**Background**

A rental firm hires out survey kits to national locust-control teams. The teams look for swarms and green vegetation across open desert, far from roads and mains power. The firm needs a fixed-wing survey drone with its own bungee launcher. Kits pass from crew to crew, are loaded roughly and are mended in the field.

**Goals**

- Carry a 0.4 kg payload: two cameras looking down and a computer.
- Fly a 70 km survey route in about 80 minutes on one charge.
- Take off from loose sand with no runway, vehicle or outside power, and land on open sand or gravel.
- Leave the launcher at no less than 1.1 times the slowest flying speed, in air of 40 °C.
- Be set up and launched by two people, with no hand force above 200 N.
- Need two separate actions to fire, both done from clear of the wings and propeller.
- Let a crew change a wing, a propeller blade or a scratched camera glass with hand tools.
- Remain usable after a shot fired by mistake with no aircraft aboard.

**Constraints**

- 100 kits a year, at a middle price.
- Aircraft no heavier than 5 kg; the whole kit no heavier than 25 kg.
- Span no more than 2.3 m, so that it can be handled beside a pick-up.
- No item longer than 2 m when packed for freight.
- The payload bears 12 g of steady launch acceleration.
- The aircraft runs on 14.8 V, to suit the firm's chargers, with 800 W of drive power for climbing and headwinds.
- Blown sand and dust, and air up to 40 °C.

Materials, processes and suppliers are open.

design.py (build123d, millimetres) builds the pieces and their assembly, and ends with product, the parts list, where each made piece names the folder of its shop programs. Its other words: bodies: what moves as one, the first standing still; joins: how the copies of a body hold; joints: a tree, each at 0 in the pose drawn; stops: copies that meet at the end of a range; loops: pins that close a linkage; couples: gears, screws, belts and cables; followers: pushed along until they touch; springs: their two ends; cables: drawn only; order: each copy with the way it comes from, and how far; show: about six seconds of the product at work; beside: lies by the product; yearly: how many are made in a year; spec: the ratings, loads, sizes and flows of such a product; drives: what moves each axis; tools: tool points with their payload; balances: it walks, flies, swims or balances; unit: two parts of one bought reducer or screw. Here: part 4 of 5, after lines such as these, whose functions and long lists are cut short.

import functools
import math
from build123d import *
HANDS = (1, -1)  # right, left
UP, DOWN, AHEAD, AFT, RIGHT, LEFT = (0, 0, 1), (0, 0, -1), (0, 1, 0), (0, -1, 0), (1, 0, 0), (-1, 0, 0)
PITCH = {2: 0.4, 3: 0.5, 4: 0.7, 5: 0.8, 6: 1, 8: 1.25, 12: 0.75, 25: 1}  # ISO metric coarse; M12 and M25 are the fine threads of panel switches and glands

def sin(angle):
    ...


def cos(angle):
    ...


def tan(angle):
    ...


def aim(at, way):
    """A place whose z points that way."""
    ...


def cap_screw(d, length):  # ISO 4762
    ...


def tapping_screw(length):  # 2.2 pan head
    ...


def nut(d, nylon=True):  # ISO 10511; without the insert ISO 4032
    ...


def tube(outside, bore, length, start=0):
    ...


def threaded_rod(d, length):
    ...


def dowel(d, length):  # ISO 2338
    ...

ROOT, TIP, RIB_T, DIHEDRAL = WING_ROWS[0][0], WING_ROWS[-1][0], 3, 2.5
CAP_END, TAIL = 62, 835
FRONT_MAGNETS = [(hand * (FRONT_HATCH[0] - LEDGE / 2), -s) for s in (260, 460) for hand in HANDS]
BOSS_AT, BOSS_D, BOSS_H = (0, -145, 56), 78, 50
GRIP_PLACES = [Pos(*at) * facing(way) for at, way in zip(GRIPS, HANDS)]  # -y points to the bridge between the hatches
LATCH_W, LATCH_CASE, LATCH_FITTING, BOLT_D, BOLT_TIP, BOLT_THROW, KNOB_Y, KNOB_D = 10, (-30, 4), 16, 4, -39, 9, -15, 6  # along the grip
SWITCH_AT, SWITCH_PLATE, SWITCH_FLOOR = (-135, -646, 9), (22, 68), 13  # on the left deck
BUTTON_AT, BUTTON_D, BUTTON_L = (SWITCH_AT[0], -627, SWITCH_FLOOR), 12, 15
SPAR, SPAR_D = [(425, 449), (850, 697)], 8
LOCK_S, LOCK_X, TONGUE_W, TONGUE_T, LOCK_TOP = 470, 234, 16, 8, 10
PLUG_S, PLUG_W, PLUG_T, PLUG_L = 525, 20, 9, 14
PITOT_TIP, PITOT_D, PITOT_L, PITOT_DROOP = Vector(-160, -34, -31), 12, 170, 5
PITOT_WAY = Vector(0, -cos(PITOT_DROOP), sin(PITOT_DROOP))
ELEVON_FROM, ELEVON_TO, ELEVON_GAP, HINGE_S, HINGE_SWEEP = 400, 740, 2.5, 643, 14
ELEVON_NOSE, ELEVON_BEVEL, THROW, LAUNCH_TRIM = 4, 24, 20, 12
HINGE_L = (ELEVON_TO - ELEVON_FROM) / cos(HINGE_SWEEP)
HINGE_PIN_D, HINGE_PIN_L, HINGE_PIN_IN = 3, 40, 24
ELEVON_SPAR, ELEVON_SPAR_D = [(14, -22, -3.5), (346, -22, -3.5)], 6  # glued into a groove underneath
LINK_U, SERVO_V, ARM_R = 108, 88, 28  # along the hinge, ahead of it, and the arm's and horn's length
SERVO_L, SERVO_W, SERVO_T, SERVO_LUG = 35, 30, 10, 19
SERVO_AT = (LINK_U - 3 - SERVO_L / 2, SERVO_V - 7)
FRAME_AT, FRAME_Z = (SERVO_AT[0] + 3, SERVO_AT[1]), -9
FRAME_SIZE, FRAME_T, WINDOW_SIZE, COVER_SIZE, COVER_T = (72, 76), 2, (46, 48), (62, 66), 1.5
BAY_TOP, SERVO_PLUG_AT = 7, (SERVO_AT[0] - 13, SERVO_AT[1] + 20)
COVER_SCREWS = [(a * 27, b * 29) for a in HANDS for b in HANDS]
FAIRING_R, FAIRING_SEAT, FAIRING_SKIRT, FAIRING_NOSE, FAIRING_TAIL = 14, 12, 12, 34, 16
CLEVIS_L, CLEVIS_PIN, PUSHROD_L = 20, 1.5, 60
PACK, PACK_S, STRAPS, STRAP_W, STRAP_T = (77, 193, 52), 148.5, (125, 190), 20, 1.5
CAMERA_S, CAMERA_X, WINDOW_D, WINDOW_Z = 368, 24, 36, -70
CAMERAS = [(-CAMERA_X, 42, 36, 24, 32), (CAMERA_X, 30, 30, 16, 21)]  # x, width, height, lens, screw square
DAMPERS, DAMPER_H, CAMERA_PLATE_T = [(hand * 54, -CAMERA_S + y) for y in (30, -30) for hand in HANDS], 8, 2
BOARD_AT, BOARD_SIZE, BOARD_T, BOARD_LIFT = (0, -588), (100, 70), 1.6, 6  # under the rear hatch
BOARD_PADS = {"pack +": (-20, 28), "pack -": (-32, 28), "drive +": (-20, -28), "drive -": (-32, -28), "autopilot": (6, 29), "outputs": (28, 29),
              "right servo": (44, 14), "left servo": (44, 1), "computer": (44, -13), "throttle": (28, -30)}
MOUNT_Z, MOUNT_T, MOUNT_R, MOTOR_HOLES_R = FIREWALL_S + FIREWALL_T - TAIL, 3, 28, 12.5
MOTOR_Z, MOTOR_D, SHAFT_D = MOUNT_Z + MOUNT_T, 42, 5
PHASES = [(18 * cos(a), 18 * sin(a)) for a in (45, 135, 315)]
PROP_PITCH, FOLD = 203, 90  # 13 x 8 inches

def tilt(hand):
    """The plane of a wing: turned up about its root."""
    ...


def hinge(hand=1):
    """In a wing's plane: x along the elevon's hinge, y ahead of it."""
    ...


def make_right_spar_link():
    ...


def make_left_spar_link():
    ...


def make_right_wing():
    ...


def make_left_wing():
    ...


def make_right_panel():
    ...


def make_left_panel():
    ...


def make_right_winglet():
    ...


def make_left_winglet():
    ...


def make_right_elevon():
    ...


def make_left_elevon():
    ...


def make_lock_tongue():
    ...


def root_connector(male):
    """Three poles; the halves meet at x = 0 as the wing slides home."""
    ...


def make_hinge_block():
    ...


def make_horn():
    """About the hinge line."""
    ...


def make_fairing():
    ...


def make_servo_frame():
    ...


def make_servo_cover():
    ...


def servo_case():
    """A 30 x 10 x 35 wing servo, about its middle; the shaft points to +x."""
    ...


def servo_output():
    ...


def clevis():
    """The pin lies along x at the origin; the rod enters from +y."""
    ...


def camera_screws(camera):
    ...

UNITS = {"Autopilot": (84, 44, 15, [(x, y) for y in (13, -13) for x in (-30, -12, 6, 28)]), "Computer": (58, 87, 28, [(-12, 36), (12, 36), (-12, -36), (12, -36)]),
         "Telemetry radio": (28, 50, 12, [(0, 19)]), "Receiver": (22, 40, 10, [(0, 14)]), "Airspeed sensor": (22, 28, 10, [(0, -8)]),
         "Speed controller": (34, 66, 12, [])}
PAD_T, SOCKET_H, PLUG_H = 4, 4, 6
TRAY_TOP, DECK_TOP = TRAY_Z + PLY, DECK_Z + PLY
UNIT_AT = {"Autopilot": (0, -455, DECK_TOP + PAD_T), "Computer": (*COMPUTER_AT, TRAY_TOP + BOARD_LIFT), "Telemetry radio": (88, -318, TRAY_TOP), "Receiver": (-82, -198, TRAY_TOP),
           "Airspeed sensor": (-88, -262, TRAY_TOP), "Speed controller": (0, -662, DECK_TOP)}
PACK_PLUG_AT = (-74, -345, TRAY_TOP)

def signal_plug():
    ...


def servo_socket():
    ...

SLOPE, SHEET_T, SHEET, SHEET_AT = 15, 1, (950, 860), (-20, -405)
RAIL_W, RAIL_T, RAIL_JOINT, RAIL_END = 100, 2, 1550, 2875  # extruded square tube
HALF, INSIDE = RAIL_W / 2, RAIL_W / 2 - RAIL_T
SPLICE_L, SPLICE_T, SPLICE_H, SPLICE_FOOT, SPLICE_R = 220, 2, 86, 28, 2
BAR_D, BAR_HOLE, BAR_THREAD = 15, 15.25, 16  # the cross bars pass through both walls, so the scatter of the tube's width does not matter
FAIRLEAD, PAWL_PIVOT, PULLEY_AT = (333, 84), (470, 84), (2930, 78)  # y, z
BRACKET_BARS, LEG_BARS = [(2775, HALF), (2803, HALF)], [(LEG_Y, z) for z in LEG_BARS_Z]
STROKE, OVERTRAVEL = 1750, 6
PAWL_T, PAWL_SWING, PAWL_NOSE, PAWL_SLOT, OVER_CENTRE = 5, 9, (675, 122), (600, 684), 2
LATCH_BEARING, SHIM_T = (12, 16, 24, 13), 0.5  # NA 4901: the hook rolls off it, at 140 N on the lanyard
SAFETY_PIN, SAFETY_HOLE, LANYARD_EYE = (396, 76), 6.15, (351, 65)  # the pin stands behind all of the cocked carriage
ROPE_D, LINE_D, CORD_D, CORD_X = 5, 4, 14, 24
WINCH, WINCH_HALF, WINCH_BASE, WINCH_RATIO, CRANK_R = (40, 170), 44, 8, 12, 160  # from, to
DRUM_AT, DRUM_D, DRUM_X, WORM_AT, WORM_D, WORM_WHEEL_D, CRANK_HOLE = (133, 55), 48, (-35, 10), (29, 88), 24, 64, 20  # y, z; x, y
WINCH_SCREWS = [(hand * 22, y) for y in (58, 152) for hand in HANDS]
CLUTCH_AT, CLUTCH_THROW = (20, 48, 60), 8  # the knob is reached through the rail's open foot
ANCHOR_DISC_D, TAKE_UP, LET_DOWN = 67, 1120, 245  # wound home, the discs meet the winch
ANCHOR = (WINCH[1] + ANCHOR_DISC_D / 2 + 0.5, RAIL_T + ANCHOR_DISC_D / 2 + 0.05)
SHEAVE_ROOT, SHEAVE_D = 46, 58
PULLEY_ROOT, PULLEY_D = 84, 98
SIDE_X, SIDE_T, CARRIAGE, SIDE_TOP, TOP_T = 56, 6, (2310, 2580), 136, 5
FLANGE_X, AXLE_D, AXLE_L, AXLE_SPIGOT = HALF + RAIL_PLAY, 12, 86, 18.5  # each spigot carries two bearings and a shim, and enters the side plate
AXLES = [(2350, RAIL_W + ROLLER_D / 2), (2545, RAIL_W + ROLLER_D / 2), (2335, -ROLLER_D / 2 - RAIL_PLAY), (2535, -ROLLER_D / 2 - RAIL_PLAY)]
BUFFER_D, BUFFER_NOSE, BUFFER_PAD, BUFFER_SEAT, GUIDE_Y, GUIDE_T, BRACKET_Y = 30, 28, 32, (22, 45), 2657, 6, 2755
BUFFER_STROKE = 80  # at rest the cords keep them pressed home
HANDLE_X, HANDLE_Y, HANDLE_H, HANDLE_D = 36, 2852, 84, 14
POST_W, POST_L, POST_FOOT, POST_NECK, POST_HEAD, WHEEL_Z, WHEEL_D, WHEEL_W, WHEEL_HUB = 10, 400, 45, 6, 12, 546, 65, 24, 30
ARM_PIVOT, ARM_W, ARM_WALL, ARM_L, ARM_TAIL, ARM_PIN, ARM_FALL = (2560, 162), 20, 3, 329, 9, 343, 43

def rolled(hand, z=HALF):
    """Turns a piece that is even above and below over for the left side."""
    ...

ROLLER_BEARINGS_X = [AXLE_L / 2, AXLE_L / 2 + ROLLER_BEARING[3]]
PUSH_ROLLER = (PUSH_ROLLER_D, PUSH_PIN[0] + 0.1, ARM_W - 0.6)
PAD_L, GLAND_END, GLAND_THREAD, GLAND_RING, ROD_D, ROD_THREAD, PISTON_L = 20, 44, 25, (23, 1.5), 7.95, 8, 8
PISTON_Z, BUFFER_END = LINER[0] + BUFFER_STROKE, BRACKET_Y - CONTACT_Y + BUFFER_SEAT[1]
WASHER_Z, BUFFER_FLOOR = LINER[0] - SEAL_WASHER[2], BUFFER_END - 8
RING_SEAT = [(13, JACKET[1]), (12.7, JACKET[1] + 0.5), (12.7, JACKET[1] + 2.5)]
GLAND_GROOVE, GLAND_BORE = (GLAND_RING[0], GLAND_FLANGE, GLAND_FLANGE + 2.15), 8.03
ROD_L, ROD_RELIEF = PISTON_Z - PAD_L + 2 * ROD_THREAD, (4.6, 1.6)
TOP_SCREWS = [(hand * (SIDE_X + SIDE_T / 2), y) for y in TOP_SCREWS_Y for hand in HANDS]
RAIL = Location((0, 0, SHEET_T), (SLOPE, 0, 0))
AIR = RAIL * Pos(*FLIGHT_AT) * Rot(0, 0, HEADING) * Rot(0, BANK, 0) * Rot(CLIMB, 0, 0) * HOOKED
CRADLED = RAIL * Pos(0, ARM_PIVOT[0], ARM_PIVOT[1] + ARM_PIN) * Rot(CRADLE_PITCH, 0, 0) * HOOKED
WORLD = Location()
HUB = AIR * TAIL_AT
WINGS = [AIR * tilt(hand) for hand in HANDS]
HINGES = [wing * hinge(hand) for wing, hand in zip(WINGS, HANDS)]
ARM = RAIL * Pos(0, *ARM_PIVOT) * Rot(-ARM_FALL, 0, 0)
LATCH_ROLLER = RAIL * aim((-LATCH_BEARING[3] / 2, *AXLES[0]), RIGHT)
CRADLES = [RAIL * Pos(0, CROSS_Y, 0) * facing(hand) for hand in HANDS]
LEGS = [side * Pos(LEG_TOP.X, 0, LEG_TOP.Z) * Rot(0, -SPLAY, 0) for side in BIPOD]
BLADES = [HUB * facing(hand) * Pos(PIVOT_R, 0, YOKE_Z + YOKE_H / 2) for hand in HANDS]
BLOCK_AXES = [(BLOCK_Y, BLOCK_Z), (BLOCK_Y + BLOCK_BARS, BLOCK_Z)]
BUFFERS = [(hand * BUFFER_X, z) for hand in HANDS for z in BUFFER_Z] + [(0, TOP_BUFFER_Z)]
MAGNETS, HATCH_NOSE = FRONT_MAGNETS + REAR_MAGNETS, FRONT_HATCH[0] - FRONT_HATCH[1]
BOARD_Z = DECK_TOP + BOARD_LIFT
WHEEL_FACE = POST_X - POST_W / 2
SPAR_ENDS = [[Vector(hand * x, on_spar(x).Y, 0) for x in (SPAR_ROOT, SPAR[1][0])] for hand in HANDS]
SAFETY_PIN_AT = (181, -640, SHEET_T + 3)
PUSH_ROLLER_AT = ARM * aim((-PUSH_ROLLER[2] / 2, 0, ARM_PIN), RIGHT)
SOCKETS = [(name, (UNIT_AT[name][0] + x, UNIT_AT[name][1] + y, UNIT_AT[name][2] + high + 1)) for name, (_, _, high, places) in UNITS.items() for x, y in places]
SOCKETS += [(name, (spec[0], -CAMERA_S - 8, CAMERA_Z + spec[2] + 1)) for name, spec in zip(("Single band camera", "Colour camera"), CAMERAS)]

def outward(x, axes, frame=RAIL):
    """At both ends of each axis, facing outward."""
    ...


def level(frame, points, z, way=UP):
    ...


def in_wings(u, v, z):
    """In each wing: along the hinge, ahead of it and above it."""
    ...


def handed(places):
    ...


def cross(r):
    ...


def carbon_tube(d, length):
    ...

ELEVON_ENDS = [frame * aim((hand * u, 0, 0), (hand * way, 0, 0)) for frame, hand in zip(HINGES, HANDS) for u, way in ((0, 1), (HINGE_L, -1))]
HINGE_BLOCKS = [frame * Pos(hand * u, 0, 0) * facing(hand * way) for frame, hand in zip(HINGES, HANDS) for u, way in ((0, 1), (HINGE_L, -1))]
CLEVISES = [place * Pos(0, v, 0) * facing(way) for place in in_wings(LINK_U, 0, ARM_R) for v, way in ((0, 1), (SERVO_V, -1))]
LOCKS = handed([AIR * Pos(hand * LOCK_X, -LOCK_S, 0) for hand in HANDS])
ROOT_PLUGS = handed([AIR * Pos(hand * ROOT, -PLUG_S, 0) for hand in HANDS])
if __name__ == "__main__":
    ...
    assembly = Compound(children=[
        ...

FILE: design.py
        *[place * make_lock_tongue() for place in LOCKS],  # Lock tongue
        *[place * Pos(0, 0, TONGUE_T / 2) * tube(5, 4, 6, -6) for place in LOCKS],  # Lock insert
        *[place * Pos(0, 0, LOCK_TOP) * cap_screw(4, 12) for place in LOCKS],  # Lock screw
        *[place * root_connector(False) for place in ROOT_PLUGS],  # Root socket
        *[place * root_connector(True) for place in ROOT_PLUGS],  # Root plug
        WINGS[0] * make_right_wing(),  # Right wing-1
        WINGS[1] * make_left_wing(),  # Left wing-1
        WINGS[0] * make_right_panel(),  # Right panel-1
        WINGS[1] * make_left_panel(),  # Left panel-1
        WINGS[0] * make_right_winglet(),  # Right winglet-1
        WINGS[1] * make_left_winglet(),  # Left winglet-1
        WINGS[0] * make_right_elevon(),  # Right elevon-1
        WINGS[1] * make_left_elevon(),  # Left elevon-1
        *[wing * aim(a, b - a) * Pos(0, 0, 0.2) * carbon_tube(SPAR_D, (b - a).length - 0.4) for wing, (a, b) in zip(WINGS, SPAR_ENDS)],  # Spar
        WINGS[0] * make_right_spar_link(),  # Right spar link-1
        WINGS[1] * make_left_spar_link(),  # Left spar link-1
        *[place * aim((0, 0, 0), (hand, 0, 0)) * Pos(0, 0, 0.2) * carbon_tube(ELEVON_SPAR_D, math.dist(*ELEVON_SPAR) - 0.4) for place, hand in zip(in_wings(*ELEVON_SPAR[0]), HANDS)],  # Elevon spar
        *[place * make_hinge_block() for place in HINGE_BLOCKS],  # Hinge block
        *[place * Pos(0, 0, ELEVON_GAP / cos(HINGE_SWEEP) + HINGE_PIN_IN - HINGE_PIN_L) * dowel(HINGE_PIN_D, HINGE_PIN_L) for place in ELEVON_ENDS],  # Hinge pin
        *[place * make_horn() for place in in_wings(LINK_U, 0, 0)],  # Horn
        *[place * make_fairing() for place in in_wings(LINK_U, SERVO_V, FAIRING_SEAT)],  # Fairing
        *[place * make_servo_frame() for place in in_wings(*FRAME_AT, FRAME_Z)],  # Servo frame
        *[place * make_servo_cover() for place in handed(in_wings(*FRAME_AT, FRAME_Z))],  # Servo cover
        *[place * tapping_screw(9.5) for frame in in_wings(*FRAME_AT, FRAME_Z) for place in level(frame, COVER_SCREWS, -COVER_T, DOWN)],  # Cover screw
        *[place * rolled(hand, 0) * servo_case() for place, hand in zip(in_wings(*SERVO_AT, 0), HANDS)],  # Servo case
        *[place * servo_output() for place in handed(in_wings(LINK_U, SERVO_V, 0))],  # Servo output
        *[place * Pos(0, y, 1) * tapping_screw(9.5) for place in in_wings(*SERVO_AT, 0) for y in (-SERVO_LUG, SERVO_LUG)],  # Servo screw
        *[place * Rot(0, 180, 0) * servo_socket() for place in in_wings(*SERVO_PLUG_AT, BAY_TOP)],  # Servo socket
        *[place * Rot(0, 180, 0) * signal_plug() for place in in_wings(*SERVO_PLUG_AT, BAY_TOP - 1)],  # Servo plug
        *[place * clevis() for place in CLEVISES],  # Clevis
        *[place * aim((-3, 0, 0), RIGHT) * dowel(CLEVIS_PIN, 6) for place in CLEVISES],  # Clevis pin
        *[place * aim((0, CLEVIS_L, 0), AHEAD) * nut(2, False) for place in CLEVISES],  # Clevis nut
        *[place * aim((0, 0, 0), AHEAD) * threaded_rod(2, PUSHROD_L) for place in in_wings(LINK_U, (SERVO_V + PUSHROD_L) / 2, ARM_R)],  # Pushrod
    ])


# ================================================================ PRODUCT

def spot(frame, *at):
    return [round(v, 3) for v in (frame * Pos(*at)).position]


def heading(frame, way):
    return [round(v, 6) for v in ((frame * Pos(*way)).position - frame.position).normalized()]


def each(name, *numbers):
    return [f"{name}-{n}" for n in numbers]


def upto(name, last, first=1, step=1):
    return each(name, *range(first, last + 1, step))


def ones(*names):
    return [f"{name}-1" for name in names]


def made(name, material, finish, **more):
    return {name: {"folder": name.lower().replace(" ", "_"), "material": material, "finish": finish, **more}}


def standard(size, *names):
    return {name: {"bought": size} for name in names}


def bought(name, sold_as, material, finish, grams=None, **more):
    return {name: {"bought": sold_as, "material": material, "finish": finish, **({"grams": grams} if grams else {}), **more}}


def thread(d, start, end, male=False):
    return {"male": male, "d": d, "pitch": PITCH[d], "from": list(start), "to": list(end)}


BAR_ALLOY, STRONG_ALLOY, SHEET_ALLOY, STAINLESS, ACETAL = "aluminium 6061-T6", "aluminium 7075-T6", "aluminium 5052-H32", "stainless steel 304", "acetal (POM)"
BLACK, BRIGHT, SKIN, RED, DARK = "black anodised", "aluminium", "#1b1c22 plastic", "#d8342c plastic", "black plastic"
MADE = [(("Rear channel", "Front channel", "Foot tube", "Head tube"), "aluminium 6063-T6", BLACK), (("Splice", "Stake plate"), SHEET_ALLOY, BLACK),
        (("Top plate", "Push arm", "Arm doubler"), STRONG_ALLOY, BLACK), (("Cross arm", "Post", "Axle", "Pulley bar"), STRONG_ALLOY, BRIGHT), (("Arm bumper",), "TPU", DARK),
        (("Socket", "Arm fork", "Stop block", "Arm tip", "Leg", "Stake", "Pawl sleeve"), BAR_ALLOY, BLACK), (("Spinner",), ACETAL, DARK),
        (("Cross bar", "Pulley cheek", "Block bar", "Leg sleeve", "Leg wedge", "Side bracket", "Top bracket", "Backing plate", "Side guide", "Top guide"), BAR_ALLOY, BRIGHT),
        (("Side plate",), STRONG_ALLOY, BRIGHT), (("Striker", "Elbow cheek", "Hook", "Camera plate", "Firewall", "Motor mount", "Collet", "Backplate", "Yoke"), BAR_ALLOY, BRIGHT),
        (("Top axle", "Push pin", "Stop plate", "Pawl spring"), STAINLESS, "stainless steel"), (("Pawl",), "stainless steel 420", "stainless steel"),
        (("Buffer body",), BAR_ALLOY, "brass"), (("Buffer gland", "Buffer piston", "Push roller"), "brass C360", "brass"), (("Buffer plunger",), "steel C45", "chrome"),
        (("Buffer liner",), "mild steel S235", "steel"), (("Buffer spring",), "spring steel", "steel"),
        (("Roller", "Pulley", "Sheave"), ACETAL, "white plastic"), (("Pulley guard",), "PA12", "white plastic"), (("Ground sheet",), "fabric", "#39404f fabric"),
        (("Body", "Belly", "Front hatch", "Rear hatch", "Right wing", "Left wing", "Right panel", "Left panel", "Right winglet", "Left winglet", "Autopilot pad"), "foam", SKIN),
        (("Right elevon", "Left elevon"), "foam", RED), (("Nose cap", "Antenna boss", "Scoop", "Fairing", "Horn", "Pitot sleeve"), "PA12", RED),
        (("Grip", "Hatch tongue", "Hatch keeper", "Right spar link", "Left spar link", "Pack stop", "Servo frame", "Servo cover", "Hinge block", "Lock block", "Lock tongue", "Block cheek", "Anchor disc"), "PA12", DARK),
        (("Switch plate",), "PA12", "dark grey plastic"), (("Tray", "Deck"), "plywood", "birch"), (("Root rib",), "plywood", "#d8342c paint"), (("Power board",), "FR4", "green plastic")]
MOTOR, SERVO = "brushless outrunner motor 4120, 650 KV, 14.8 V 800 W, shaft 5", "digital wing servo 30 x 10 x 35, metal gears, 6 V 1.5 A, 0.6 N m"
WINCH_UNIT = "hand winch with closed worm gearbox 12:1, load brake, free-spool clutch with drag, and pressure roller, 300 kg, drum 48 x 45, hexagon drive 10"
WHEEL, HATCH_LATCH = "foam wheel 65 x 24, bore 6", "sprung hatch latch 10 x 10 x 34, bolt 4, throw 9, 3 N"
THREADS = {"Buffer body": [thread(GLAND_THREAD, (0, 0, RING_SEAT[-1][1]), (0, 0, GLAND_END + 2)), thread(6, (0, 0, BUFFER_END), (0, 0, BUFFER_FLOOR))],
           "Buffer gland": [thread(GLAND_THREAD, (0, 0, GLAND_END), (0, 0, GLAND_GROOVE[2]), True)],
           "Buffer plunger": [thread(6, (0, 0, 0), (0, 0, ROD_THREAD - ROD_RELIEF[1]), True), thread(6, (0, 0, ROD_L), (0, 0, ROD_L - ROD_THREAD + ROD_RELIEF[1]), True)],
           "Buffer piston": [thread(6, (0, 0, PISTON_L), (0, 0, 0))]}

PIECES = {name: entry for group in [
    *[made(name, material, finish, **({"threads": THREADS[name]} if name in THREADS else {})) for names, material, finish in MADE for name in names],
    standard("ISO4762 M3x8", "Mount screw", "Motor screw"), standard("ISO4762 M3x14", "Spinner screw"), standard("ISO4762 M3x20", "Blade bolt"),
    standard("ISO4762 M3x16", "Top plate screw"), standard("ISO4762 M4x12", "Lock screw"), standard("ISO4762 M4x20", "Socket screw"), standard("ISO4762 M5x25", "Top bracket screw"),
    standard("ISO4762 M5x12", "Striker screw"), standard("ISO4762 M6x16", "Winch screw"), standard("ISO4762 M6x25", "Wedge screw", "Side bracket screw"), standard("ISO4762 M5x110", "Tie screw"),
    standard("ISO4762 M6x12", "Handle screw"), *[bought(name, "large washer ISO 7093 M6, 18 x 1.6", "steel", "zinc steel") for name in ("Block washer", "Bar washer")], standard("ISO4762 M6x20", "Fork bolt"),
    standard("ISO4762 M6x30", "Post screw"), standard("ISO4017 M6x8", "Bleed screw"), standard("ISO7089 M6", "Arm pivot washer"),
    standard("ISO7380 M3x6", "Camera screw"), standard("ISO7380 M3x5", "Board screw"), standard("ISO7380 M3x25", "Elbow bolt"),
    standard("ISO7380 M4x8", "Pack stop screw"), standard("ISO7380 M4x30", "Tip bolt"), standard("ISO7380 M5x30", "Push pin bolt"), {"Splice screw": {"bought": "ISO7380 M6x10", "finish": "blackened steel"}},
    standard("ISO7380 M6x12", "Spring seat screw", "Fork screw"), standard("ISO7380 M6x16", "Bar screw", "Block screw"), standard("ISO7380 M6x35", "Leg screw"),
    standard("TAPPING 2.2x9.5", "Cover screw", "Servo screw"), standard("ROD M2x60", "Pushrod"), standard("INSERT M4x6", "Lock insert"), standard("CLINCH M6", "Splice nut"),
    standard("ISO4032 M2", "Clevis nut"), standard("ISO4032 M3", "Damper nut", "Standoff nut"), standard("ISO4032 M8", "Hub nut"), standard("ISO7089 M8", "Hub washer"), standard("ISO10511 M3", "Elbow nut", "Blade nut"),
    standard("ISO10511 M4", "Tip nut"), standard("ISO7040 M5", "Push pin nut"), standard("ISO7040 M6", "Spring seat nut", "Rear stop nut", "Fork nut", "Arm pivot nut"),
    standard("ISO2338 1.5x6", "Clevis pin"), standard("ISO2338 3x40", "Hinge pin"), standard("ISO2338 8x35", "Arm stop"), standard("ISO2338 6x35", "Bumper pin"), standard("MAGNET 6x2", "Seat magnet", "Hatch magnet"),
    *[{f"{name} bearing {ring}": {"bought": size, "grams": grams} for ring, grams in zip(("inner", "outer"), rings)} for name, size, rings in (("Roller", "BEARING 6900-2RS", (3, 6.5)), ("Pulley", "BEARING 6202-2RS", (15, 30)))],
    bought("Roller spacer", "shim ring 10 x 14 x 1", "steel", "zinc steel"), bought("Pivot bush", "wrapped composite bush 8 x 10 x 8", "steel", "zinc steel"),
    bought("Arm pivot", "shoulder screw 8 x 35, M6, 12.9", "steel", "blackened steel", threads=[thread(6, (0, 0, 0), (0, 0, -11), True)]),
    bought("Hatch latch", HATCH_LATCH, "PA6", DARK, 4), bought("Hatch bolt", HATCH_LATCH, STAINLESS, "blackened steel", 4),
    *[bought(f"Latch bearing {ring}", "needle roller bearing NA 4901, 12 x 24 x 13", "steel", "chrome") for ring in ("inner", "outer")],
    bought("Latch shim", "shim ring DIN 988 12 x 18 x 0.5", "steel", "zinc steel"), bought("Buffer shim", "plain washer 8.4 x 18 x 1.5", "steel", "zinc steel"),
    bought("Axle circlip", "shaft circlip DIN 471 12 x 1, groove 11.5 x 1.1", "spring steel", "blackened steel", flexible=True),
    bought("Pulley circlip", "bore circlip DIN 472 35 x 1.5, groove 37 x 1.6", "spring steel", "blackened steel", flexible=True),
    bought("Axle screw", "flanged button head screw ISO 7380-2 M6 x 12, 10.9", "steel", "blackened steel", threads=[thread(6, (0, 0, 0), (0, 0, -12), True)]),
    bought("Safety pin", "detent pin 6 x 100 with ring and sprung ball, 20 N to pull, stainless", STAINLESS, "stainless steel", 30),
    bought("Winch case", WINCH_UNIT, "aluminium", "black paint", 620, threads=[thread(6, (*at, RAIL_T), (*at, RAIL_T + 13)) for at in WINCH_SCREWS]),
    bought("Winch drum", WINCH_UNIT, "steel", "blackened steel", 640), bought("Winch worm", WINCH_UNIT, "steel", "blackened steel", 180), bought("Winch clutch", WINCH_UNIT, "steel", "blackened steel", 30),
    bought("Winch crank", "winch crank 160 with turning grip, hexagon 10", "steel", "black paint", 260),
    bought("Rear stop", "rubber stop buffer 20 x 20, one M6 stud", "rubber", "black rubber", 14, threads=[thread(6, (0, 0, 0), (0, 0, 10), True)]),
    bought("Shock cord", "shock cord 14 mm, 2790 long, hog-ringed into a loop; 270 N at 20 % stretch, 515 N at 80 %, 85 % returned", "rubber", "black rubber", 432),
    bought("Buffer pad", "urethane bumper 32 x 20, 70 Shore A, on a steel plate with M6 insert", "TPU", "#b9822e plastic", 26, threads=[thread(6, (0, 0, PAD_L), (0, 0, PAD_L - 9))]),
    bought("Buffer seal", "rod seal 8 x 15.3 x 3.2, stepped PTFE ring on a nitrile O-ring, 15 m/s, 400 bar", "rubber NBR", "black rubber", 0.6), standard("ORING 23x1.5", "Buffer ring"),
    bought("Buffer wiper", "rod wiper 8 x 14 x 3.5, cased, nitrile lip faced with PTFE, 15 m/s", "rubber NBR", "black rubber", 1), bought("Bleed seal", "steel sealing washer 6.7 x 11 x 1 with a nitrile lip, 400 bar", "steel", "zinc steel"),
    bought("Buffer sponge", "closed-cell nitrile sponge sheet 3 x 40 x 82", "foam", "black rubber", 2),
    bought("Handle", "bow handle 14 x 72, two M6", "aluminium", BLACK, 80, threads=[thread(6, (hand * HANDLE_X, 0, 0), (hand * HANDLE_X, 0, 13)) for hand in HANDS]),
    bought("Leg cap", "tube end plug for tube 25 x 25 x 1.5", "LDPE", DARK, 4), bought("Foot", "domed foot plug for tube 25 x 25 x 1.5", "LDPE", DARK, 14),
    bought("Thumb screw", "knurled thumb screw M5 x 12, with collar, head 20 x 11.5", "steel", "zinc steel", 16, threads=[thread(5, (0, 0, 0), (0, 0, -12), True)]),
    bought("Wheel screw", "shoulder screw 6 x 25, M5, ISO 7379, 12.9", "steel", "zinc steel", 10, threads=[thread(5, (0, 0, 0), (0, 0, -9.5), True)]),
    bought("Wheel hub", WHEEL, "PA6", "light grey plastic", 10), bought("Wheel tyre", WHEEL, "foam", "black rubber", 12),
    bought("Satellite receiver", "satellite receiver with helix antenna and compass, 5 V 0.15 A", "ABS", DARK, 28),
    bought("Pitot probe", "pitot-static probe 6 x 220, head 4", "aluminium", BRIGHT, 12), bought("Window", "glass window 36 x 2", "glass", "clear", 5),
    bought("Damper", "rubber buffer mount 8 x 8 M3, two studs 6 mm", "rubber", "black rubber", 2, threads=[thread(3, (0, 0, 0), (0, 0, -6), True), thread(3, (0, 0, DAMPER_H), (0, 0, DAMPER_H + 6), True)]),
    *[bought(name, sold_as, "aluminium", BLACK, grams, threads=[thread(3, (x - spec[0], y + CAMERA_S, 0), (x - spec[0], y + CAMERA_S, 6)) for x, y in camera_screws(spec)])
      for name, sold_as, grams, spec in zip(("Single band camera", "Colour camera"), ("near-infrared camera with lens, USB 5 V 2 W", "colour camera 20 MP with lens, USB 5 V 2 W"), (110, 70), CAMERAS)],
    bought("Computer", "embedded vision computer with heat sink, 5 V 10 W", "aluminium", BRIGHT, 140),
    bought("Autopilot", "autopilot with two inertial units and barometer, 5 V 2.5 W", "ABS", "dark grey plastic", 35),
    bought("Telemetry radio", "telemetry radio 900 MHz with aerial, 5 V 1 W", "ABS", DARK, 24), bought("Receiver", "radio control receiver 2.4 GHz, 5 V 0.5 W", "ABS", DARK, 10),
    bought("Airspeed sensor", "differential pressure sensor, 5 V 0.05 W", "ABS", DARK, 6),
    bought("Arming button", "arming push button M12 with lamp and lead, 5 V", "aluminium", BLACK, 5, threads=[thread(12, (0, 0, 0), (0, 0, -12), True)]),
    bought("Panel nut", "panel nut M12 x 0.75", "brass", "chrome", threads=[thread(12, (0, 0, 0), (0, 0, -3))]),
    bought("Speed controller", "brushless speed controller with heat sink, brake and motor sockets, 14.8 V 60 A", "aluminium", "blue paint", 60),
    bought("Battery", "lithium polymer pack 4S 14.8 V 18 Ah, with protection board, 80 A fuse and thermistor", "PVC", "#24508f plastic", 1500),
    bought("Pack stop nut", "blind nut M4, barrel 5.5 x 6, plain flange 15", "steel", "zinc steel", 2, threads=[thread(4, (0, 0, 6), (0, 0, -1))]),
    bought("Battery strap", "hook and loop strap 20 x 300", "fabric", "black fabric", 6),
    bought("Supply plug", "XT90 connector, pin half, 90 A", "PA6", "yellow plastic", 7), bought("Battery plug", "XT90-S connector, anti-spark socket half, 90 A", "PA6", "yellow plastic", 8),
    bought("Standoff", "male-female hexagon standoff M3 x 6 + 6, 5.5 across flats", "brass", "brass", threads=[thread(3, (0, 0, 0), (0, 0, -6), True), thread(3, (0, 0, 6), (0, 0, 1.5))]),
    bought("Servo socket", "keyed three-pole servo socket, 3 A", "PA6", DARK), bought("Servo plug", "keyed three-pole servo plug, 3 A", "PA6", DARK),
    bought("Signal plug", "keyed six-pole signal plug, 1.25 pitch", "PA6", "white plastic"),
    bought("Root socket", "three-pole blind-mate wing connector, socket half with contacts floating 0.8, 3 A", "PA6", DARK, 3), bought("Root plug", "three-pole wing connector, pin half, 3 A", "PA6", DARK, 3),
    bought("Motor stator", MOTOR, "aluminium", BLACK, 125, threads=[thread(3, (*at, 0), (*at, 7)) for at in cross(MOTOR_HOLES_R)]), bought("Motor rotor", MOTOR, "steel", BLACK, 85),
    bought("Blade", "folding propeller blade 13 x 8, root 8, carbon filled", "PA6-GF30", DARK, 11),
    bought("Servo case", SERVO, "aluminium", BLACK, 22), bought("Servo output", SERVO, "aluminium", "red paint", 3),
    bought("Clevis", "clevis M2", "steel", "zinc steel", 2, threads=[thread(2, (0, CLEVIS_L, 0), (0, CLEVIS_L - 8, 0))]),
    *[bought(name, f"carbon fibre tube {size}", "carbon fibre", DARK, grams) for name, size, grams in (
        ("Main joiner", "12 x 10 x 960", 51), ("Rear joiner", "8 x 6 x 740", 25), ("Main body sleeve", "14 x 12.2 x 500", 28), ("Rear body sleeve", "10 x 8.2 x 500", 20),
        ("Main wing sleeve", "14 x 12.2 x 230", 13), ("Rear wing sleeve", "10 x 8.2 x 120", 5), ("Spar", "8 x 6 x 515", 18), ("Elevon spar", "6 x 4 x 332", 8))],
] for name, entry in group.items()}

SIDES = [(1, "right", "Right", 1), (2, "left", "Left", -1)]
HATCHES = [(1, "front"), (2, "rear")]
ROLLERS = range(1, 2 * len(AXLES) + 1)
STRUCK = {1: "Striker-1", 2: "Striker-1", 3: "Striker-2", 4: "Striker-2", 5: "Arm fork-1"}  # what meets each buffer
BODIES = {
    "launcher": ones("Rear channel"),
    "ground sheet": ones("Ground sheet", "Safety pin"),
    "pawl": ones("Pawl"), "sheave": ["Sheave-1", "Pulley bearing outer-2", "Pulley circlip-2"], "pulley": ones("Pulley", "Pulley bearing outer", "Pulley circlip"), "latch roller": ones("Latch bearing outer"),
    **{f"buffer {n}": [f"Buffer plunger-{n}", f"Buffer piston-{n}", f"Buffer pad-{n}"] for n in STRUCK},
    "winch worm": ones("Winch worm"), "winch drum": ones("Winch drum"), "winch clutch": ones("Winch clutch"), "push roller": ones("Push roller"),
    "anchor": ["Block bar-3"] + upto("Anchor disc", 2) + upto("Block washer", 6, 5) + upto("Block screw", 6, 5),
    "block": upto("Block cheek", 2) + upto("Block bar", 2) + upto("Block washer", 4) + upto("Block screw", 4) + ["Pulley bearing inner-2"],
    "carriage": ones("Top plate", "Socket", "Arm fork", "Fork bolt", "Fork nut", "Fork screw", "Arm pivot", "Arm pivot washer", "Arm pivot nut", "Arm stop", "Stop block", "Arm bumper", "Bumper pin", "Latch bearing inner") + [copy for name, count in (
        ("Side plate", 2), ("Top plate screw", len(TOP_SCREWS)), ("Axle", 2), ("Top axle", 2), ("Latch shim", 2), ("Axle circlip", 4), ("Roller bearing inner", 16), ("Roller spacer", 8), ("Axle screw", 8), ("Striker", 2), ("Striker screw", 12), ("Socket screw", 4),
        ("Thumb screw", 2), ("Cross arm", 2), ("Post", 2), ("Post screw", 2), ("Elbow cheek", 4), ("Elbow bolt", 6), ("Elbow nut", 6), ("Wheel screw", 2)) for copy in upto(name, count)],
    **{f"roller {n}": [f"Roller-{n}", *each("Roller bearing outer", n, n + len(ROLLERS))] for n in ROLLERS},
    **{f"{side} wheel": [f"Wheel hub-{n}", f"Wheel tyre-{n}"] for n, side, _, _ in SIDES},
    "push arm": ones("Push arm", "Push pin", "Push pin bolt", "Push pin nut") + upto("Arm tip", 2) + upto("Arm doubler", 2) + upto("Pivot bush", 2) + upto("Tip bolt", 3) + upto("Tip nut", 3),

    "aircraft": ones("Body", "Belly", "Nose cap", "Front hatch", "Hatch tongue", "Hatch keeper", "Rear hatch", "Antenna boss", "Satellite receiver", "Scoop", "Switch plate", "Arming button", "Panel nut", "Pitot sleeve", "Pitot probe", "Tray", "Pack stop", "Hook", "Camera plate",
                     "Single band camera", "Colour camera", *UNITS, "Battery", "Supply plug", "Battery plug", "Deck", "Autopilot pad", "Power board", "Firewall", "Motor mount", "Motor stator",
                     "Main joiner", "Rear joiner", "Main body sleeve", "Rear body sleeve", *[f"{Side} {part}" for _, _, Side, _ in SIDES for part in ("wing", "panel", "winglet", "spar link")]) + [copy for name, count in (
        ("Grip", 2), ("Hatch latch", 2), ("Seat magnet", len(MAGNETS)), ("Hatch magnet", len(MAGNETS)), ("Window", 2), ("Damper", 4), ("Damper nut", 8), ("Camera screw", 8), ("Battery strap", 2), ("Pack stop nut", 2), ("Pack stop screw", 2), ("Servo socket", 2), ("Servo plug", 2),
        ("Standoff", 8), ("Standoff nut", 8), ("Board screw", 8), ("Signal plug", len(SOCKETS)), ("Mount screw", 4), ("Motor screw", 4), ("Main wing sleeve", 2), ("Rear wing sleeve", 2), ("Root rib", 4), ("Lock block", 2),
        ("Lock tongue", 2), ("Lock insert", 2), ("Lock screw", 2), ("Root socket", 2), ("Root plug", 2), ("Spar", 2), ("Hinge block", 4), ("Fairing", 2), ("Servo frame", 2), ("Servo cover", 2),
        ("Cover screw", 8), ("Servo case", 2), ("Servo screw", 4)) for copy in upto(name, count)],
    **{f"{end} bolt": [f"Hatch bolt-{n}"] for n, end in HATCHES},
    "propeller": ones("Motor rotor", "Collet", "Backplate", "Yoke", "Stop plate", "Hub washer", "Hub nut", "Spinner", "Spinner screw") + upto("Blade bolt", 2) + upto("Blade nut", 2),
    **{f"blade {n}": [f"Blade-{n}"] for n in (1, 2)},
    **{f"{side} elevon": [f"{Side} elevon-1", f"Horn-{n}", f"Elevon spar-{n}", *each("Hinge pin", 2 * n - 1, 2 * n)] for n, side, Side, _ in SIDES},
    **{f"{side} servo arm": [f"Servo output-{n}"] for n, side, _, _ in SIDES},
    **{f"{side} pushrod": [f"Pushrod-{n}", *[copy for name in ("Clevis", "Clevis pin", "Clevis nut") for copy in each(name, 2 * n - 1, 2 * n)]] for n, side, _, _ in SIDES},
}


def joined(how, host, copies):
    return [[copy, host, how] for copy in copies]


def paired(how, first, second, count):
    return [[f"{first}-{n}", f"{second}-{n}", how] for n in range(1, count + 1)]


FRONT_CATCHES, REAR_CATCHES = upto("Hatch magnet", len(FRONT_MAGNETS)), upto("Hatch magnet", len(MAGNETS), len(FRONT_MAGNETS) + 1)
JOINS = [  # cap screws are class 12.9; screws in tapped metal, and plain nuts, are set with medium threadlocker; the bead foam is primed, and glued with contact adhesive
    ["Foot tube-1", "Rear channel-1", "weld"], ["Head tube-1", "Front channel-1", "weld"], ["Safety pin-1", "Ground sheet-1", "rests"],
    *[join for n in (1, 2) for join in joined("press", f"Splice-{n}", upto("Splice nut", 12, n, 2))],  # clinched, by their knurls
    *joined("press", "Arm fork-1", ones("Arm stop", "Bumper pin")), ["Stop block-1", "Arm stop-1", "press"], *joined("press", "Push arm-1", upto("Pivot bush", 2)), *paired("press", "Pivot bush", "Arm doubler", 2),
    *joined("snap", "Top axle-1", upto("Axle circlip", 2)), *joined("snap", "Top axle-2", upto("Axle circlip", 4, 3)), ["Pulley circlip-1", "Pulley-1", "snap"], ["Pulley circlip-2", "Sheave-1", "snap"],
    ["Pulley bearing outer-1", "Pulley-1", "press"], ["Pulley bearing outer-2", "Sheave-1", "press"], *[join for n in ROLLERS for join in joined("press", f"Roller-{n}", each("Roller bearing outer", n, n + len(ROLLERS)))],
    *paired("glue", "Buffer sponge", "Buffer liner", 5), *paired("press", "Buffer wiper", "Buffer gland", 5),
    *paired("press", "Leg cap", "Leg", 2), *paired("press", "Foot", "Leg", 2),
    *joined("glue", "Body-1", ones("Belly", "Nose cap", "Switch plate", "Hatch keeper", "Firewall", "Main body sleeve", "Rear body sleeve") + upto("Seat magnet", len(MAGNETS)) + upto("Root rib", 2)),
    *joined("glue", "Belly-1", ones("Tray", "Deck", "Hook", "Pitot sleeve") + upto("Window", 2)), ["Pitot probe-1", "Pitot sleeve-1", "glue"],
    *joined("glue", "Front hatch-1", ones("Antenna boss", "Satellite receiver", "Grip", "Hatch latch", "Hatch tongue") + FRONT_CATCHES), *joined("glue", "Rear hatch-1", ["Scoop-1", "Grip-2", "Hatch latch-2", *REAR_CATCHES]),
    *paired("magnet", "Hatch magnet", "Seat magnet", len(MAGNETS)),
    *joined("glue", "Tray-1", ones("Airspeed sensor", "Supply plug", "Telemetry radio", "Receiver")),  # on hook-and-loop pads, so that they come off
    *joined("glue", "Tray-1", ["Hook-1", *upto("Pack stop nut", 2)]), *joined("tie", "Battery-1", upto("Battery strap", 2)), *joined("tie", "Tray-1", upto("Battery strap", 2)),
    ["Battery plug-1", "Supply plug-1", "press"], *paired("press", "Servo plug", "Servo socket", 2), *[[f"Signal plug-{n}", f"{name}-1", "press"] for n, (name, _) in enumerate(SOCKETS, 1)],  # plugs with friction locks
    *joined("glue", "Deck-1", ones("Autopilot pad", "Speed controller")), ["Autopilot-1", "Autopilot pad-1", "glue"],  # on foam tape that peels off
    ["Collet-1", "Motor rotor-1", "clamp"],  # a slit taper that the hub nut draws shut
    *paired("press", "Lock insert", "Lock tongue", 2),  # melted in
    *paired("press", "Clevis pin", "Clevis", 4),  # each pin is riveted to one sprung leg of its clevis
    *[join for n, _, Side, _ in SIDES for join in (
        *joined("glue", f"Root rib-{n}", [f"Lock block-{n}", f"Root socket-{n}", *ones("Main body sleeve", "Rear body sleeve")]),  # sleeves and ribs cure with the joiners in, and the wing pushed home on a film
        *joined("glue", f"Root rib-{n + 2}", [f"Lock tongue-{n}", f"Root plug-{n}", f"Main wing sleeve-{n}", f"Rear wing sleeve-{n}"]), *joined("glue", f"{Side} spar link-1", [f"Main wing sleeve-{n}", f"Spar-{n}", f"{Side} wing-1"]),
        *joined("glue", f"{Side} wing-1", [f"{Side} panel-1", f"{Side} winglet-1", f"Root rib-{n + 2}", f"Main wing sleeve-{n}", f"Rear wing sleeve-{n}", f"Spar-{n}", f"Fairing-{n}", f"Servo socket-{n}", *each("Hinge block", 2 * n - 1, 2 * n)]),
        [f"Servo frame-{n}", f"{Side} panel-1", "glue"], *joined("glue", f"{Side} elevon-1", [f"Horn-{n}", f"Elevon spar-{n}", *each("Hinge pin", 2 * n - 1, 2 * n)]))],
]


def pivot(name, on, moves, place, way=UP, **more):
    return {"name": name, "type": "hinge", "on": on, "moves": moves, "at": spot(place, 0, 0, 0), "axis": heading(place, way), **more}


def flight_path():
    """The aircraft leaves the cradle straight ahead, then banks away: its run, and the angle, axis and centre of that turn."""
    back = CRADLED * AIR.inverse()
    turn = back.wrapped.Transformation().GetRotation()
    axis, angle = Vector(turn.X(), turn.Y(), turn.Z()).normalized(), 2 * math.degrees(math.acos(turn.W()))
    ahead = Vector(heading(CRADLED, AHEAD))
    run = -back.position.dot(axis) / ahead.dot(axis)
    aside = back.position + ahead * run
    centre = (aside + axis.cross(aside) / tan(angle / 2)) / 2
    return run, angle, axis, centre + axis * (AIR.position - centre).dot(axis)


RUN, TURN, TURN_AXIS, TURN_CENTRE = flight_path()
COCKED = -STROKE - OVERTRAVEL
DRUM_R = (DRUM_D + LINE_D) / 2
PAID_OUT = math.degrees(TAKE_UP / DRUM_R)
JOINTS = [
    {"name": "ground sheet", "type": "slide", "on": "launcher", "moves": "ground sheet", "at": [0, 0, 0], "axis": list(AFT), "range": [0, 60], "loose": True},  # it only lies under the rail's foot
    pivot("latch", "launcher", "pawl", RAIL * Pos(0, *PAWL_PIVOT), RIGHT, range=[-PAWL_SWING, 0]),
    {"name": "launch", "type": "slide", "on": "launcher", "moves": "carriage", "at": spot(RAIL, 0, sum(CARRIAGE) / 2, HALF), "axis": heading(RAIL, AHEAD), "range": [COCKED, 0], "after": {"latch": -PAWL_SWING}},
    {"name": "block", "type": "slide", "on": "launcher", "moves": "block", "at": spot(RAIL, 0, *BLOCK_AXES[0]), "axis": heading(RAIL, AHEAD), "range": [0, -COCKED / 2]},  # between cords and rope, its cheeks slide lightly on the rail's floor
    pivot("winch", "launcher", "winch worm", RAIL * Pos(*WORM_AT, DRUM_AT[1]), range=[0, PAID_OUT * WINCH_RATIO], after={"launch": COCKED}, holds_by=["Winch worm-1", "Winch drum-1"]),  # the whole range is only wound in, against the latched carriage
    {"name": "clutch", "type": "slide", "on": "launcher", "moves": "winch clutch", "at": spot(RAIL, *CLUTCH_AT), "axis": heading(RAIL, AFT), "range": [0, CLUTCH_THROW], "holds_by": ["Winch clutch-1", "Winch case-1"]},  # the winch's own detent
    pivot("winch drum", "launcher", "winch drum", RAIL * Pos(0, *DRUM_AT), RIGHT),
    {"name": "anchor", "type": "slide", "on": "launcher", "moves": "anchor", "at": spot(RAIL, 0, *ANCHOR), "axis": heading(RAIL, AHEAD), "range": [0, TAKE_UP], "lifts_off": True},  # between line and cords, its discs only rest on the rail's floor
    *[{"name": f"buffer {n}", "type": "slide", "on": "launcher", "moves": f"buffer {n}", "at": spot(RAIL, x, GUIDE_Y, z), "axis": heading(RAIL, AHEAD), "range": [-BUFFER_STROKE, 0]} for n, (x, z) in enumerate(BUFFERS, 1)],
    pivot("latch roller", "carriage", "latch roller", LATCH_ROLLER * Pos(0, 0, LATCH_BEARING[3] / 2)),
    pivot("sheave", "block", "sheave", RAIL * Pos(0, *BLOCK_AXES[1]), RIGHT), pivot("pulley", "launcher", "pulley", RAIL * Pos(0, *PULLEY_AT), RIGHT),
    *[pivot(f"roller {n}", "carriage", f"roller {n}", place) for n, place in enumerate(outward(ROLLER_BEARINGS_X[1], AXLES), 1)],
    *[pivot(f"{side} wheel", "carriage", f"{side} wheel", frame * Pos(WHEEL_FACE - WHEEL_W / 2, 0, WHEEL_Z), RIGHT) for (_, side, _, _), frame in zip(SIDES, CRADLES)],
    pivot("push arm", "carriage", "push arm", ARM, RIGHT, range=[0, ARM_FALL], holds_by="load"),  # raised by hand, it leans back on its stop; it falls forward as the carriage stops
    pivot("push roller", "push arm", "push roller", PUSH_ROLLER_AT * Pos(0, 0, PUSH_ROLLER[2] / 2)),
    {"name": "flight", "type": "turn-slide", "on": "carriage", "moves": "aircraft", "at": list(TURN_CENTRE), "axis": heading(CRADLED, AHEAD), "about": list(TURN_AXIS),
     "range": {"slide": [-RUN, 0], "turn": [0, TURN]}, "after": {"flight.turn": TURN}, "comes_out": True, "holds_by": "load"},
    *[{"name": f"{end} bolt", "type": "slide", "on": "aircraft", "moves": f"{end} bolt", "at": spot(AIR * place, 0, KNOB_Y, -LATCH_W / 2), "axis": heading(AIR * place, AHEAD), "range": [0, BOLT_THROW],
       "holds_by": [f"Hatch bolt-{n}", f"Hatch latch-{n}"]} for (n, end), place in zip(HATCHES, GRIP_PLACES)],  # the latch's own spring
    pivot("propeller", "aircraft", "propeller", HUB * Pos(0, 0, MOTOR_Z + 25)),
    *[pivot(f"blade {n}", "propeller", f"blade {n}", place, AFT, range=[0, FOLD], holds_by="load") for n, place in enumerate(BLADES, 1)],
    *[joint for (_, side, _, _), elevon, arm in zip(SIDES, in_wings(HINGE_L / 2, 0, 0), in_wings(LINK_U, SERVO_V, 0)) for joint in (
        pivot(f"{side} elevon", "aircraft", f"{side} elevon", elevon, LEFT, range=[-THROW, THROW]),
        pivot(f"{side} servo", "aircraft", f"{side} servo arm", arm, LEFT),
        pivot(f"{side} clevis", f"{side} servo arm", f"{side} pushrod", arm * Pos(0, 0, ARM_R), LEFT))],
]


# ---------------------------------------------------------------- cables

def route(frame, body, corners, r):
    """Points and headings of a run through the corners, each rounded to r. A corner may name its own body."""
    owners = [corner[3] if len(corner) > 3 else body for corner in corners]
    points = [Vector(*corner[:3]) for corner in corners]
    ways = [(b - a).normalized() for a, b in zip(points, points[1:])]
    marks = [(owners[0], points[0], ways[0])]
    for owner, point, before, after in zip(owners[1:], points[1:], ways, ways[1:]):
        reach = r * tan(before.get_angle(after) / 2)
        marks += [(owner, point - before * reach, before), (owner, point + after * reach, after)]
    marks.append((owners[-1], points[-1], ways[-1]))
    return [[owner, spot(frame, *point), heading(frame, way)] for k, (owner, point, way) in enumerate(marks) if k == 0 or (point - marks[k - 1][1]).length > 0.5]


def lead(d, colour, *corners, frame=AIR):
    return {"d": d, "finish": f"{colour} rubber", "through": route(frame, "aircraft", corners, 3.2 * d)}


def arch(a, b, z, *between, d=2.5, colour="black"):
    """Up out of one plug, across at height z, and down into another."""
    return lead(d, colour, a, (*a[:2], z), *between, (*b[:2], z), b)


def plug(name, n=0):
    x, y, z = [at for owner, at in SOCKETS if owner == name][n]
    return x, y, z + PLUG_H


def pad(name):
    return BOARD_AT[0] + BOARD_PADS[name][0], BOARD_AT[1] + BOARD_PADS[name][1], BOARD_Z + BOARD_T


def round_about(body, y, z, r, angles, x=0):
    """Rope round an axis across the rail; angles run from ahead to above."""
    turn = math.copysign(1, angles[-1] - angles[0])
    return [[body, spot(RAIL, x, y + r * cos(a), z + r * sin(a)), heading(RAIL, (0, -turn * sin(a), turn * cos(a)))] for a in angles]


PLUG_X, PLUG_Y, PLUG_Z = PACK_PLUG_AT[0], PACK_PLUG_AT[1], PACK_PLUG_AT[2] + 5
ESC_FRONT, ESC_REAR, ESC_Z = UNIT_AT["Speed controller"][1] + 33, UNIT_AT["Speed controller"][1] - 33, DECK_TOP + 6
SENSOR_X, SENSOR_Y, PROBE_END = UNIT_AT["Airspeed sensor"][0], UNIT_AT["Airspeed sensor"][1] + 14, PITOT_TIP + PITOT_WAY * (PITOT_L + 8)
PULLEY_R, SHEAVE_R, BAR_R, AXLE_R = ((d + ROPE_D) / 2 + 0.1 for d in (PULLEY_ROOT, SHEAVE_ROOT, BAR_D, AXLE_D))
SERVICE_LOOP = [(0, -320), (-35, -320), (-35, -175), (-68, -175), (-68, -400)]  # 400 mm of slack: the open hatch lies on the wing
SERVO_CORES = [(1, "orange"), (0, "red"), (-1, "brown")]  # signal, 6 V, return
SERVO_LEAD = [(SERVO_PLUG_AT[1], BAY_TOP - 1 - PLUG_H), (SERVO_PLUG_AT[1], -7), (SERVO_AT[1] - 4, -7), (SERVO_AT[1] - 12, -SERVO_T / 2)]
# The lanyard lies folded on the sheet; drawn out, it ends 2.9 m behind the propeller.
LANYARD_D, LANYARD_X, LANYARD = 4, -PAWL_T / 2 - 2.1, [(-103, -173), (-103, -800), (-170, -800), (-170, -350), (-240, -350), (-240, -800), (-310, -800), (-310, -350), (-380, -350), (-380, -800)]
ON_SHEET, PIN_CORD = SHEET_T + LANYARD_D / 2 + 0.1, [(60, -640), (60, -760), (400, -760), (400, -300), (300, -300), (300, -560)]

# Rail     source                         volts  amps   feeds
# pack     4S 18 Ah, fused, by XT90       14.8   55     power board, and through its shunt the speed controller (12 AWG)
# phases   speed controller, 60 A         14.8   55     propeller motor, sensorless, braked electrically (12 AWG)
# 5 V      step-down on the power board   5      3      computer and its two USB cameras
# 5 V      second step-down               5      1      autopilot; from it satellite receiver, airspeed sensor, radio, receiver, arming button
# 6 V      third step-down                6      3      both servos, through the root connectors; each has its own potentiometer and driver
# The autopilot's three outputs pass through the board to the servos and the throttle. The arming button cuts them; the XT90 cuts everything.
CABLES = [
    *[lead(4.5, colour, (-PACK[0] / 2, y, PLUG_Z + 14), (PLUG_X + x, y, PLUG_Z + 14), (PLUG_X + x, -285, PLUG_Z + 14), (PLUG_X + x, -310, PLUG_Z), (PLUG_X + x, PLUG_Y + 20, PLUG_Z))
      for colour, x, y in (("red", 5.5, -236), ("black", -5.5, -224))],
    *[lead(4.5, colour, (PLUG_X + x, PLUG_Y - 20, PLUG_Z), (PLUG_X + x, -390, PLUG_Z), (PLUG_X + x, -445, z), (PLUG_X + x, y, z), (*pad(name)[:2], z), pad(name))
      for colour, x, y, z, name in (("red", 5.5, BOARD_AT[1] + 45, -2, "pack +"), ("black", -5.5, BOARD_AT[1] + 28, -7.5, "pack -"))],
    *[arch(pad(name), (x, ESC_FRONT - 3.5, ESC_Z + 6), -2, d=4.5, colour=colour) for colour, name, x in (("red", "drive +", 10), ("black", "drive -", -6))],
    lead(2, "white", pad("throttle"), (*pad("throttle")[:2], -12), (32, ESC_FRONT - 14, ESC_Z), (17, ESC_FRONT - 14, ESC_Z)),
    *[lead(4.5, "blue", (x, ESC_REAR, ESC_Z), (x, ESC_REAR - 10, ESC_Z), (-left, -729, up), (-left, -TAIL - MOTOR_Z, up)) for x, (up, left) in zip((-3, -11, 8), PHASES)],
    arch(pad("autopilot"), plug("Autopilot", 5), 5), arch(pad("outputs"), plug("Autopilot", 6), 9, colour="white"),
    lead(3, "red", pad("computer"), (*pad("computer")[:2], -8), (62, -545, -8), (70, -470, -8), (80, -405, -8), (*plug("Computer", 3)[:2], 12), plug("Computer", 3)),
    arch(plug("Autopilot", 3), plug("Computer", 2), 18),
    arch(plug("Single band camera"), plug("Computer", 0), 20, d=3), arch(plug("Colour camera"), plug("Computer", 1), 14, d=3),
    arch(BOSS_AT, plug("Autopilot", 2), 36, *[(x, y, 36) for x, y in SERVICE_LOOP]), arch(plug("Airspeed sensor"), plug("Autopilot", 0), 18),
    lead(2.5, "black", (*BUTTON_AT[:2], SWITCH_FLOOR - BUTTON_L), (*BUTTON_AT[:2], -11), (-72, -598, -11), (-72, -520, -11), (-60, -460, 12), (*plug("Autopilot", 1)[:2], 12), plug("Autopilot", 1)),
    arch(plug("Receiver"), plug("Autopilot", 4), 24), arch(plug("Telemetry radio"), plug("Autopilot", 7), 24),
    *[lead(1.4, colour, (x, y + 2.5 * k, board), (x, y + 2.5 * k, z), (x + 8 * hand, 2.5 * k - 540, z), (hand * 190, 2.5 * k - PLUG_S, 0), (hand * (ROOT - PLUG_L), 5 * k - PLUG_S, 0))
      for (_, side, _, hand), z in zip(SIDES, (-12, -4)) for x, y, board in [pad(f"{side} servo")] for k, colour in SERVO_CORES],
    *[lead(1.4, colour, spot(tilt(hand).inverse(), hand * (ROOT + PLUG_L), 5 * k - PLUG_S, 0), (hand * 300, 1.5 * k - PLUG_S, -2),
           *[spot(hinge(hand), hand * u, SERVO_PLUG_AT[1] + 1.5 * k, BAY_TOP - 2) for u in (15, SERVO_PLUG_AT[0] - 6)], frame=wing) for wing, hand in zip(WINGS, HANDS) for k, colour in SERVO_CORES],
    *[lead(1.4, colour, *[(hand * (SERVO_PLUG_AT[0] + 1.5 * k), v, z) for v, z in SERVO_LEAD], frame=frame) for frame, hand in zip(HINGES, HANDS) for k, colour in SERVO_CORES],
    *[lead(3, "white", (PROBE_END.X + x, PROBE_END.Y, PROBE_END.Z), (PROBE_END.X + x, -226 + x, PROBE_END.Z + 1), (-125, -226 + x, -18), (SENSOR_X - x, -226 + x, TRAY_TOP + 10), (SENSOR_X - x, SENSOR_Y, TRAY_TOP + 5)) for x in (2.5, -2.5)],  # pitot hoses
    {"d": ROPE_D, "finish": "dark grey fabric", "through": round_about("carriage", *AXLES[1], AXLE_R, (300, 240, 180, 135, 90)) + round_about("launcher", *PULLEY_AT, PULLEY_R, range(90, -91, -30))
     + round_about("block", *BLOCK_AXES[1], SHEAVE_R, range(270, 89, -45)) + round_about("launcher", *LEG_BARS[1], BAR_R, (-90, -45, 0, 45, 90, 135))},  # launch rope
    {"d": LINE_D, "finish": "dark grey fabric", "through": round_about("winch drum", *DRUM_AT, DRUM_R + 0.1, (90, 135)) + round_about("launcher", *DRUM_AT, DRUM_R + 0.1, (180, 225, 270))
     + round_about("anchor", *ANCHOR, (BAR_D + LINE_D) / 2 + 0.1, range(-90, 136, 45))},  # winch line, 17 kN; its turns on the drum are drawn as one
    {"d": LANYARD_D, "finish": "black fabric", "through": [["pawl", spot(RAIL, LANYARD_X, *LANYARD_EYE), heading(RAIL, (0, -0.4, 0.9))]]
     + round_about("launcher", *FAIRLEAD, (BAR_D + LANYARD_D) / 2 + 0.1, (25, 60, 90), LANYARD_X) + route(WORLD, "launcher", [
         spot(RAIL, LANYARD_X, WINCH[1] + 20, 95), spot(RAIL, -30, WORM_AT[1] - 28, 95), spot(RAIL, -38, 22, 22), spot(RAIL, -40, -14, 12), (-50, -80, ON_SHEET), *[(x, y, ON_SHEET) for x, y in LANYARD]], 3.2 * LANYARD_D)},
    {"d": 2, "finish": "#39404f fabric", "through": route(WORLD, "ground sheet", [(SAFETY_PIN_AT[0] - 21, *SAFETY_PIN_AT[1:]), *[(x, y, SHEET_T + 1.1) for x, y in PIN_CORD]], 30)},  # draws the safety pin from beyond the wing's tip
]


# ---------------------------------------------------------------- order of assembly

def first(*copies):
    return {"put": list(copies)}


def put(copies, frame, way, travel):
    return {"put": [copies] if isinstance(copies, str) else copies, "from": heading(frame, way), "travel": travel}


def moved(copies, frame, *moves):
    return {"put": [copies] if isinstance(copies, str) else copies, "path": [[Vector(move).length * v for v in heading(frame, move)] for move in moves]}


def group(name, *steps):
    return {"group": name, "steps": list(steps)}


def from_sides(name, last, travel, start=1, frame=RAIL):
    """Odd copies from the right, even ones from the left."""
    return [put(upto(name, last, start, 2), frame, RIGHT, travel), put(upto(name, last, start + 1, 2), frame, LEFT, travel)]


def wheel_steps(n, wheel):
    return [first(wheel), put([f"Pulley bearing inner-{n}", f"Pulley bearing outer-{n}"], RAIL, RIGHT, 25), put(f"Pulley circlip-{n}", RAIL, RIGHT, 15)]


def splice_screws(start):
    """In one length of the rail: the floor's first."""
    return [put(upto("Splice screw", start + 1, start), RAIL, DOWN, 20), *from_sides("Splice screw", start + 5, 20, start + 2)]


def rail_steps():
    """The closed loops of cord go onto their bars outside the rail; the rear length takes that set anchor first, and the front length slides over its block."""
    return [
        group("sheave", *wheel_steps(2, "Sheave-1")),
        group("cord set", first("Block cheek-2"), put(upto("Block bar", 2), RAIL, RIGHT, 60), put(upto("Shock cord", 2), RAIL, RIGHT, 80), put("@sheave", RAIL, RIGHT, 60), put("Block cheek-1", RAIL, RIGHT, 50),
              put("Block bar-3", RAIL, RIGHT, 90), *from_sides("Anchor disc", 2, 20), *from_sides("Block washer", 6, 15), *from_sides("Block screw", 6, 30)),
        *[group(f"splice {n}", first(f"Splice-{n}"), put(each("Splice nut", n, n + 6), RAIL, UP, 15), put(each("Splice nut", n + 2, n + 4, n + 8, n + 10), RAIL, way, 15)) for n, way in ((1, LEFT), (2, RIGHT))],
        group("front rail", first("Front channel-1"), put("Head tube-1", RAIL, AHEAD, 20)),
        first("Rear channel-1"), put("Foot tube-1", RAIL, AFT, 20), put("Rear stop-1", RAIL, DOWN, 20), moved("Rear stop nut-1", RAIL, (0, 0, 10), (34, 0, 0), (0, 0, -40)),
        put("Spring seat screw-1", RAIL, UP, 20), put("Spring seat nut-1", RAIL, DOWN, 110), put("Pawl spring-1", RAIL, DOWN, 110),
        put("Pawl sleeve-1", RAIL, RIGHT, 60), put("Pawl-1", RAIL, DOWN, 130), put("Cross bar-2", RAIL, LEFT, 110), put("Pawl sleeve-2", RAIL, LEFT, 60), *from_sides("Bar screw", 4, 25, 3),
        put("Cross bar-1", RAIL, RIGHT, 110), *from_sides("Bar washer", 2, 10), *from_sides("Bar screw", 2, 25),
        put(ones("Winch case", "Winch drum", "Winch worm", "Winch clutch"), RAIL, AFT, 180), put("Stake plate-1", RAIL, DOWN, 20), put(upto("Winch screw", 4), RAIL, DOWN, 30),
        put("@cord set", RAIL, AHEAD, 1400), *[moved(f"@splice {n}", RAIL, (0, SPLICE_L / 2 + 1, 0), (hand * 40, 0, 0)) for n, _, _, hand in SIDES], *splice_screws(1),
        put("@front rail", RAIL, AHEAD, 340), *splice_screws(7)]


def carriage_steps():
    def side(n, way):
        numbers = range(n, 9, 2)
        return [put([f"@roller {k}" for k in numbers], RAIL, way, 40), put(each("Roller spacer", *numbers), RAIL, way, 20), put(f"Side plate-{n}", RAIL, way, 20), put(each("Axle screw", *numbers), RAIL, way, 45)]
    return [
        *[group(f"roller {n}", first(f"Roller-{n}"), *[put([f"Roller bearing inner-{k}", f"Roller bearing outer-{k}"], RAIL, RIGHT if n % 2 else LEFT, 20) for k in (n, n + len(ROLLERS))]) for n in ROLLERS],
        group("carriage top", first("Top plate-1"), put("Socket-1", RAIL, UP, 20), put(upto("Socket screw", 4), RAIL, DOWN, 30), put("Arm fork-1", RAIL, UP, 20), put("Fork screw-1", RAIL, DOWN, 20),
              put("Fork bolt-1", RAIL, UP, 60), put("Fork nut-1", RAIL, DOWN, 20), put(ones("Stop block", "Arm bumper"), RAIL, UP, 60), put(ones("Arm stop", "Bumper pin"), RAIL, RIGHT, 60)),
        group("latch axle", first("Top axle-1"), put(ones("Latch bearing inner", "Latch bearing outer"), RAIL, RIGHT, 80), *from_sides("Latch shim", 2, 65), *from_sides("Axle circlip", 2, 65)),
        group("rope axle", first("Top axle-2"), *from_sides("Axle circlip", 4, 65, 3)),
        group("carriage", first(*upto("Axle", 2)), put("@latch axle", RAIL, UP, 20), put("@rope axle", RAIL, UP, 20), *side(1, RIGHT), *side(2, LEFT), put("@carriage top", RAIL, UP, 20), put(upto("Top plate screw", len(TOP_SCREWS)), RAIL, UP, 20),
              *from_sides("Striker", 2, 20), *from_sides("Striker screw", 12, 50)),
        put("@carriage", RAIL, AHEAD, 780)]


def dashpot_steps(n):
    """Each is filled with oil before its bleed screw goes in."""
    return [group(f"rod {n}", first(f"Buffer plunger-{n}"), put(f"Buffer piston-{n}", RAIL, AHEAD, 15)),
            group(f"gland {n}", first(f"Buffer gland-{n}"), put([f"Buffer ring-{n}", f"Buffer seal-{n}"], RAIL, AHEAD, 20), put(f"Buffer shim-{n}", RAIL, AHEAD, 10), put(f"Buffer wiper-{n}", RAIL, AFT, 10),
                  put(f"@rod {n}", RAIL, AHEAD, 40)),
            group(f"liner {n}", first(f"Buffer liner-{n}"), put(f"Buffer sponge-{n}", RAIL, AHEAD, 95)),
            group(f"dashpot {n}", first(f"Buffer body-{n}"), put(f"@liner {n}", RAIL, AFT, 120), put(f"Buffer spring-{n}", RAIL, AFT, 160), put(f"@gland {n}", RAIL, AFT, 110),
                  put(f"Bleed seal-{n}", RAIL, AHEAD, 10), put(f"Bleed screw-{n}", RAIL, AHEAD, 15))]


def head_steps():
    def buffers(name, bracket, numbers, guide, ties):
        return group(name, first(bracket), put([f"@dashpot {n}" for n in numbers], RAIL, AFT, 60), put(guide, RAIL, AFT, 60), put(ties, RAIL, AFT, 170), put(each("Buffer pad", *numbers), RAIL, AFT, 20))
    return [
        *[step for n in STRUCK for step in dashpot_steps(n)],
        buffers("right buffers", "Side bracket-1", (1, 2), "Side guide-1", "Tie screw-1"), buffers("left buffers", "Side bracket-2", (3, 4), "Side guide-2", "Tie screw-2"),
        buffers("top buffer", "Top bracket-1", (5,), "Top guide-1", each("Tie screw", 3, 4)),
        group("pulley", *wheel_steps(1, "Pulley-1"), put("Pulley bar-1", RAIL, RIGHT, 70), *from_sides("Pulley guard", 2, 60)),
        put("Backing plate-1", RAIL, AHEAD, 130), put("@top buffer", RAIL, UP, 60), put(upto("Top bracket screw", 4), RAIL, UP, 70), put("Handle-1", RAIL, UP, 20), put(upto("Handle screw", 2), RAIL, DOWN, 120),
        put(upto("Cross bar", 6, 3), RAIL, RIGHT, 110), put("@right buffers", RAIL, RIGHT, 60), put("@left buffers", RAIL, LEFT, 60), *from_sides("Side bracket screw", 4, 70),
        *from_sides("Pulley cheek", 2, 20), *from_sides("Leg wedge", 2, 20), *from_sides("Wedge screw", 4, 60), put("@pulley", RAIL, AHEAD, 130), *from_sides("Bar screw", 6, 25, 5),
        *[step for n, leg in enumerate(LEGS, 1) for step in (
            group(f"leg {n}", first(f"Leg-{n}"), put(f"Leg cap-{n}", leg, UP, 20), put(f"Foot-{n}", leg, DOWN, 20)),
            put(f"@leg {n}", leg, RIGHT, 30), put(each("Leg sleeve", 2 * n - 1, 2 * n), leg, RIGHT, 30), put(each("Leg screw", 2 * n - 1, 2 * n), leg, RIGHT, 45))]]
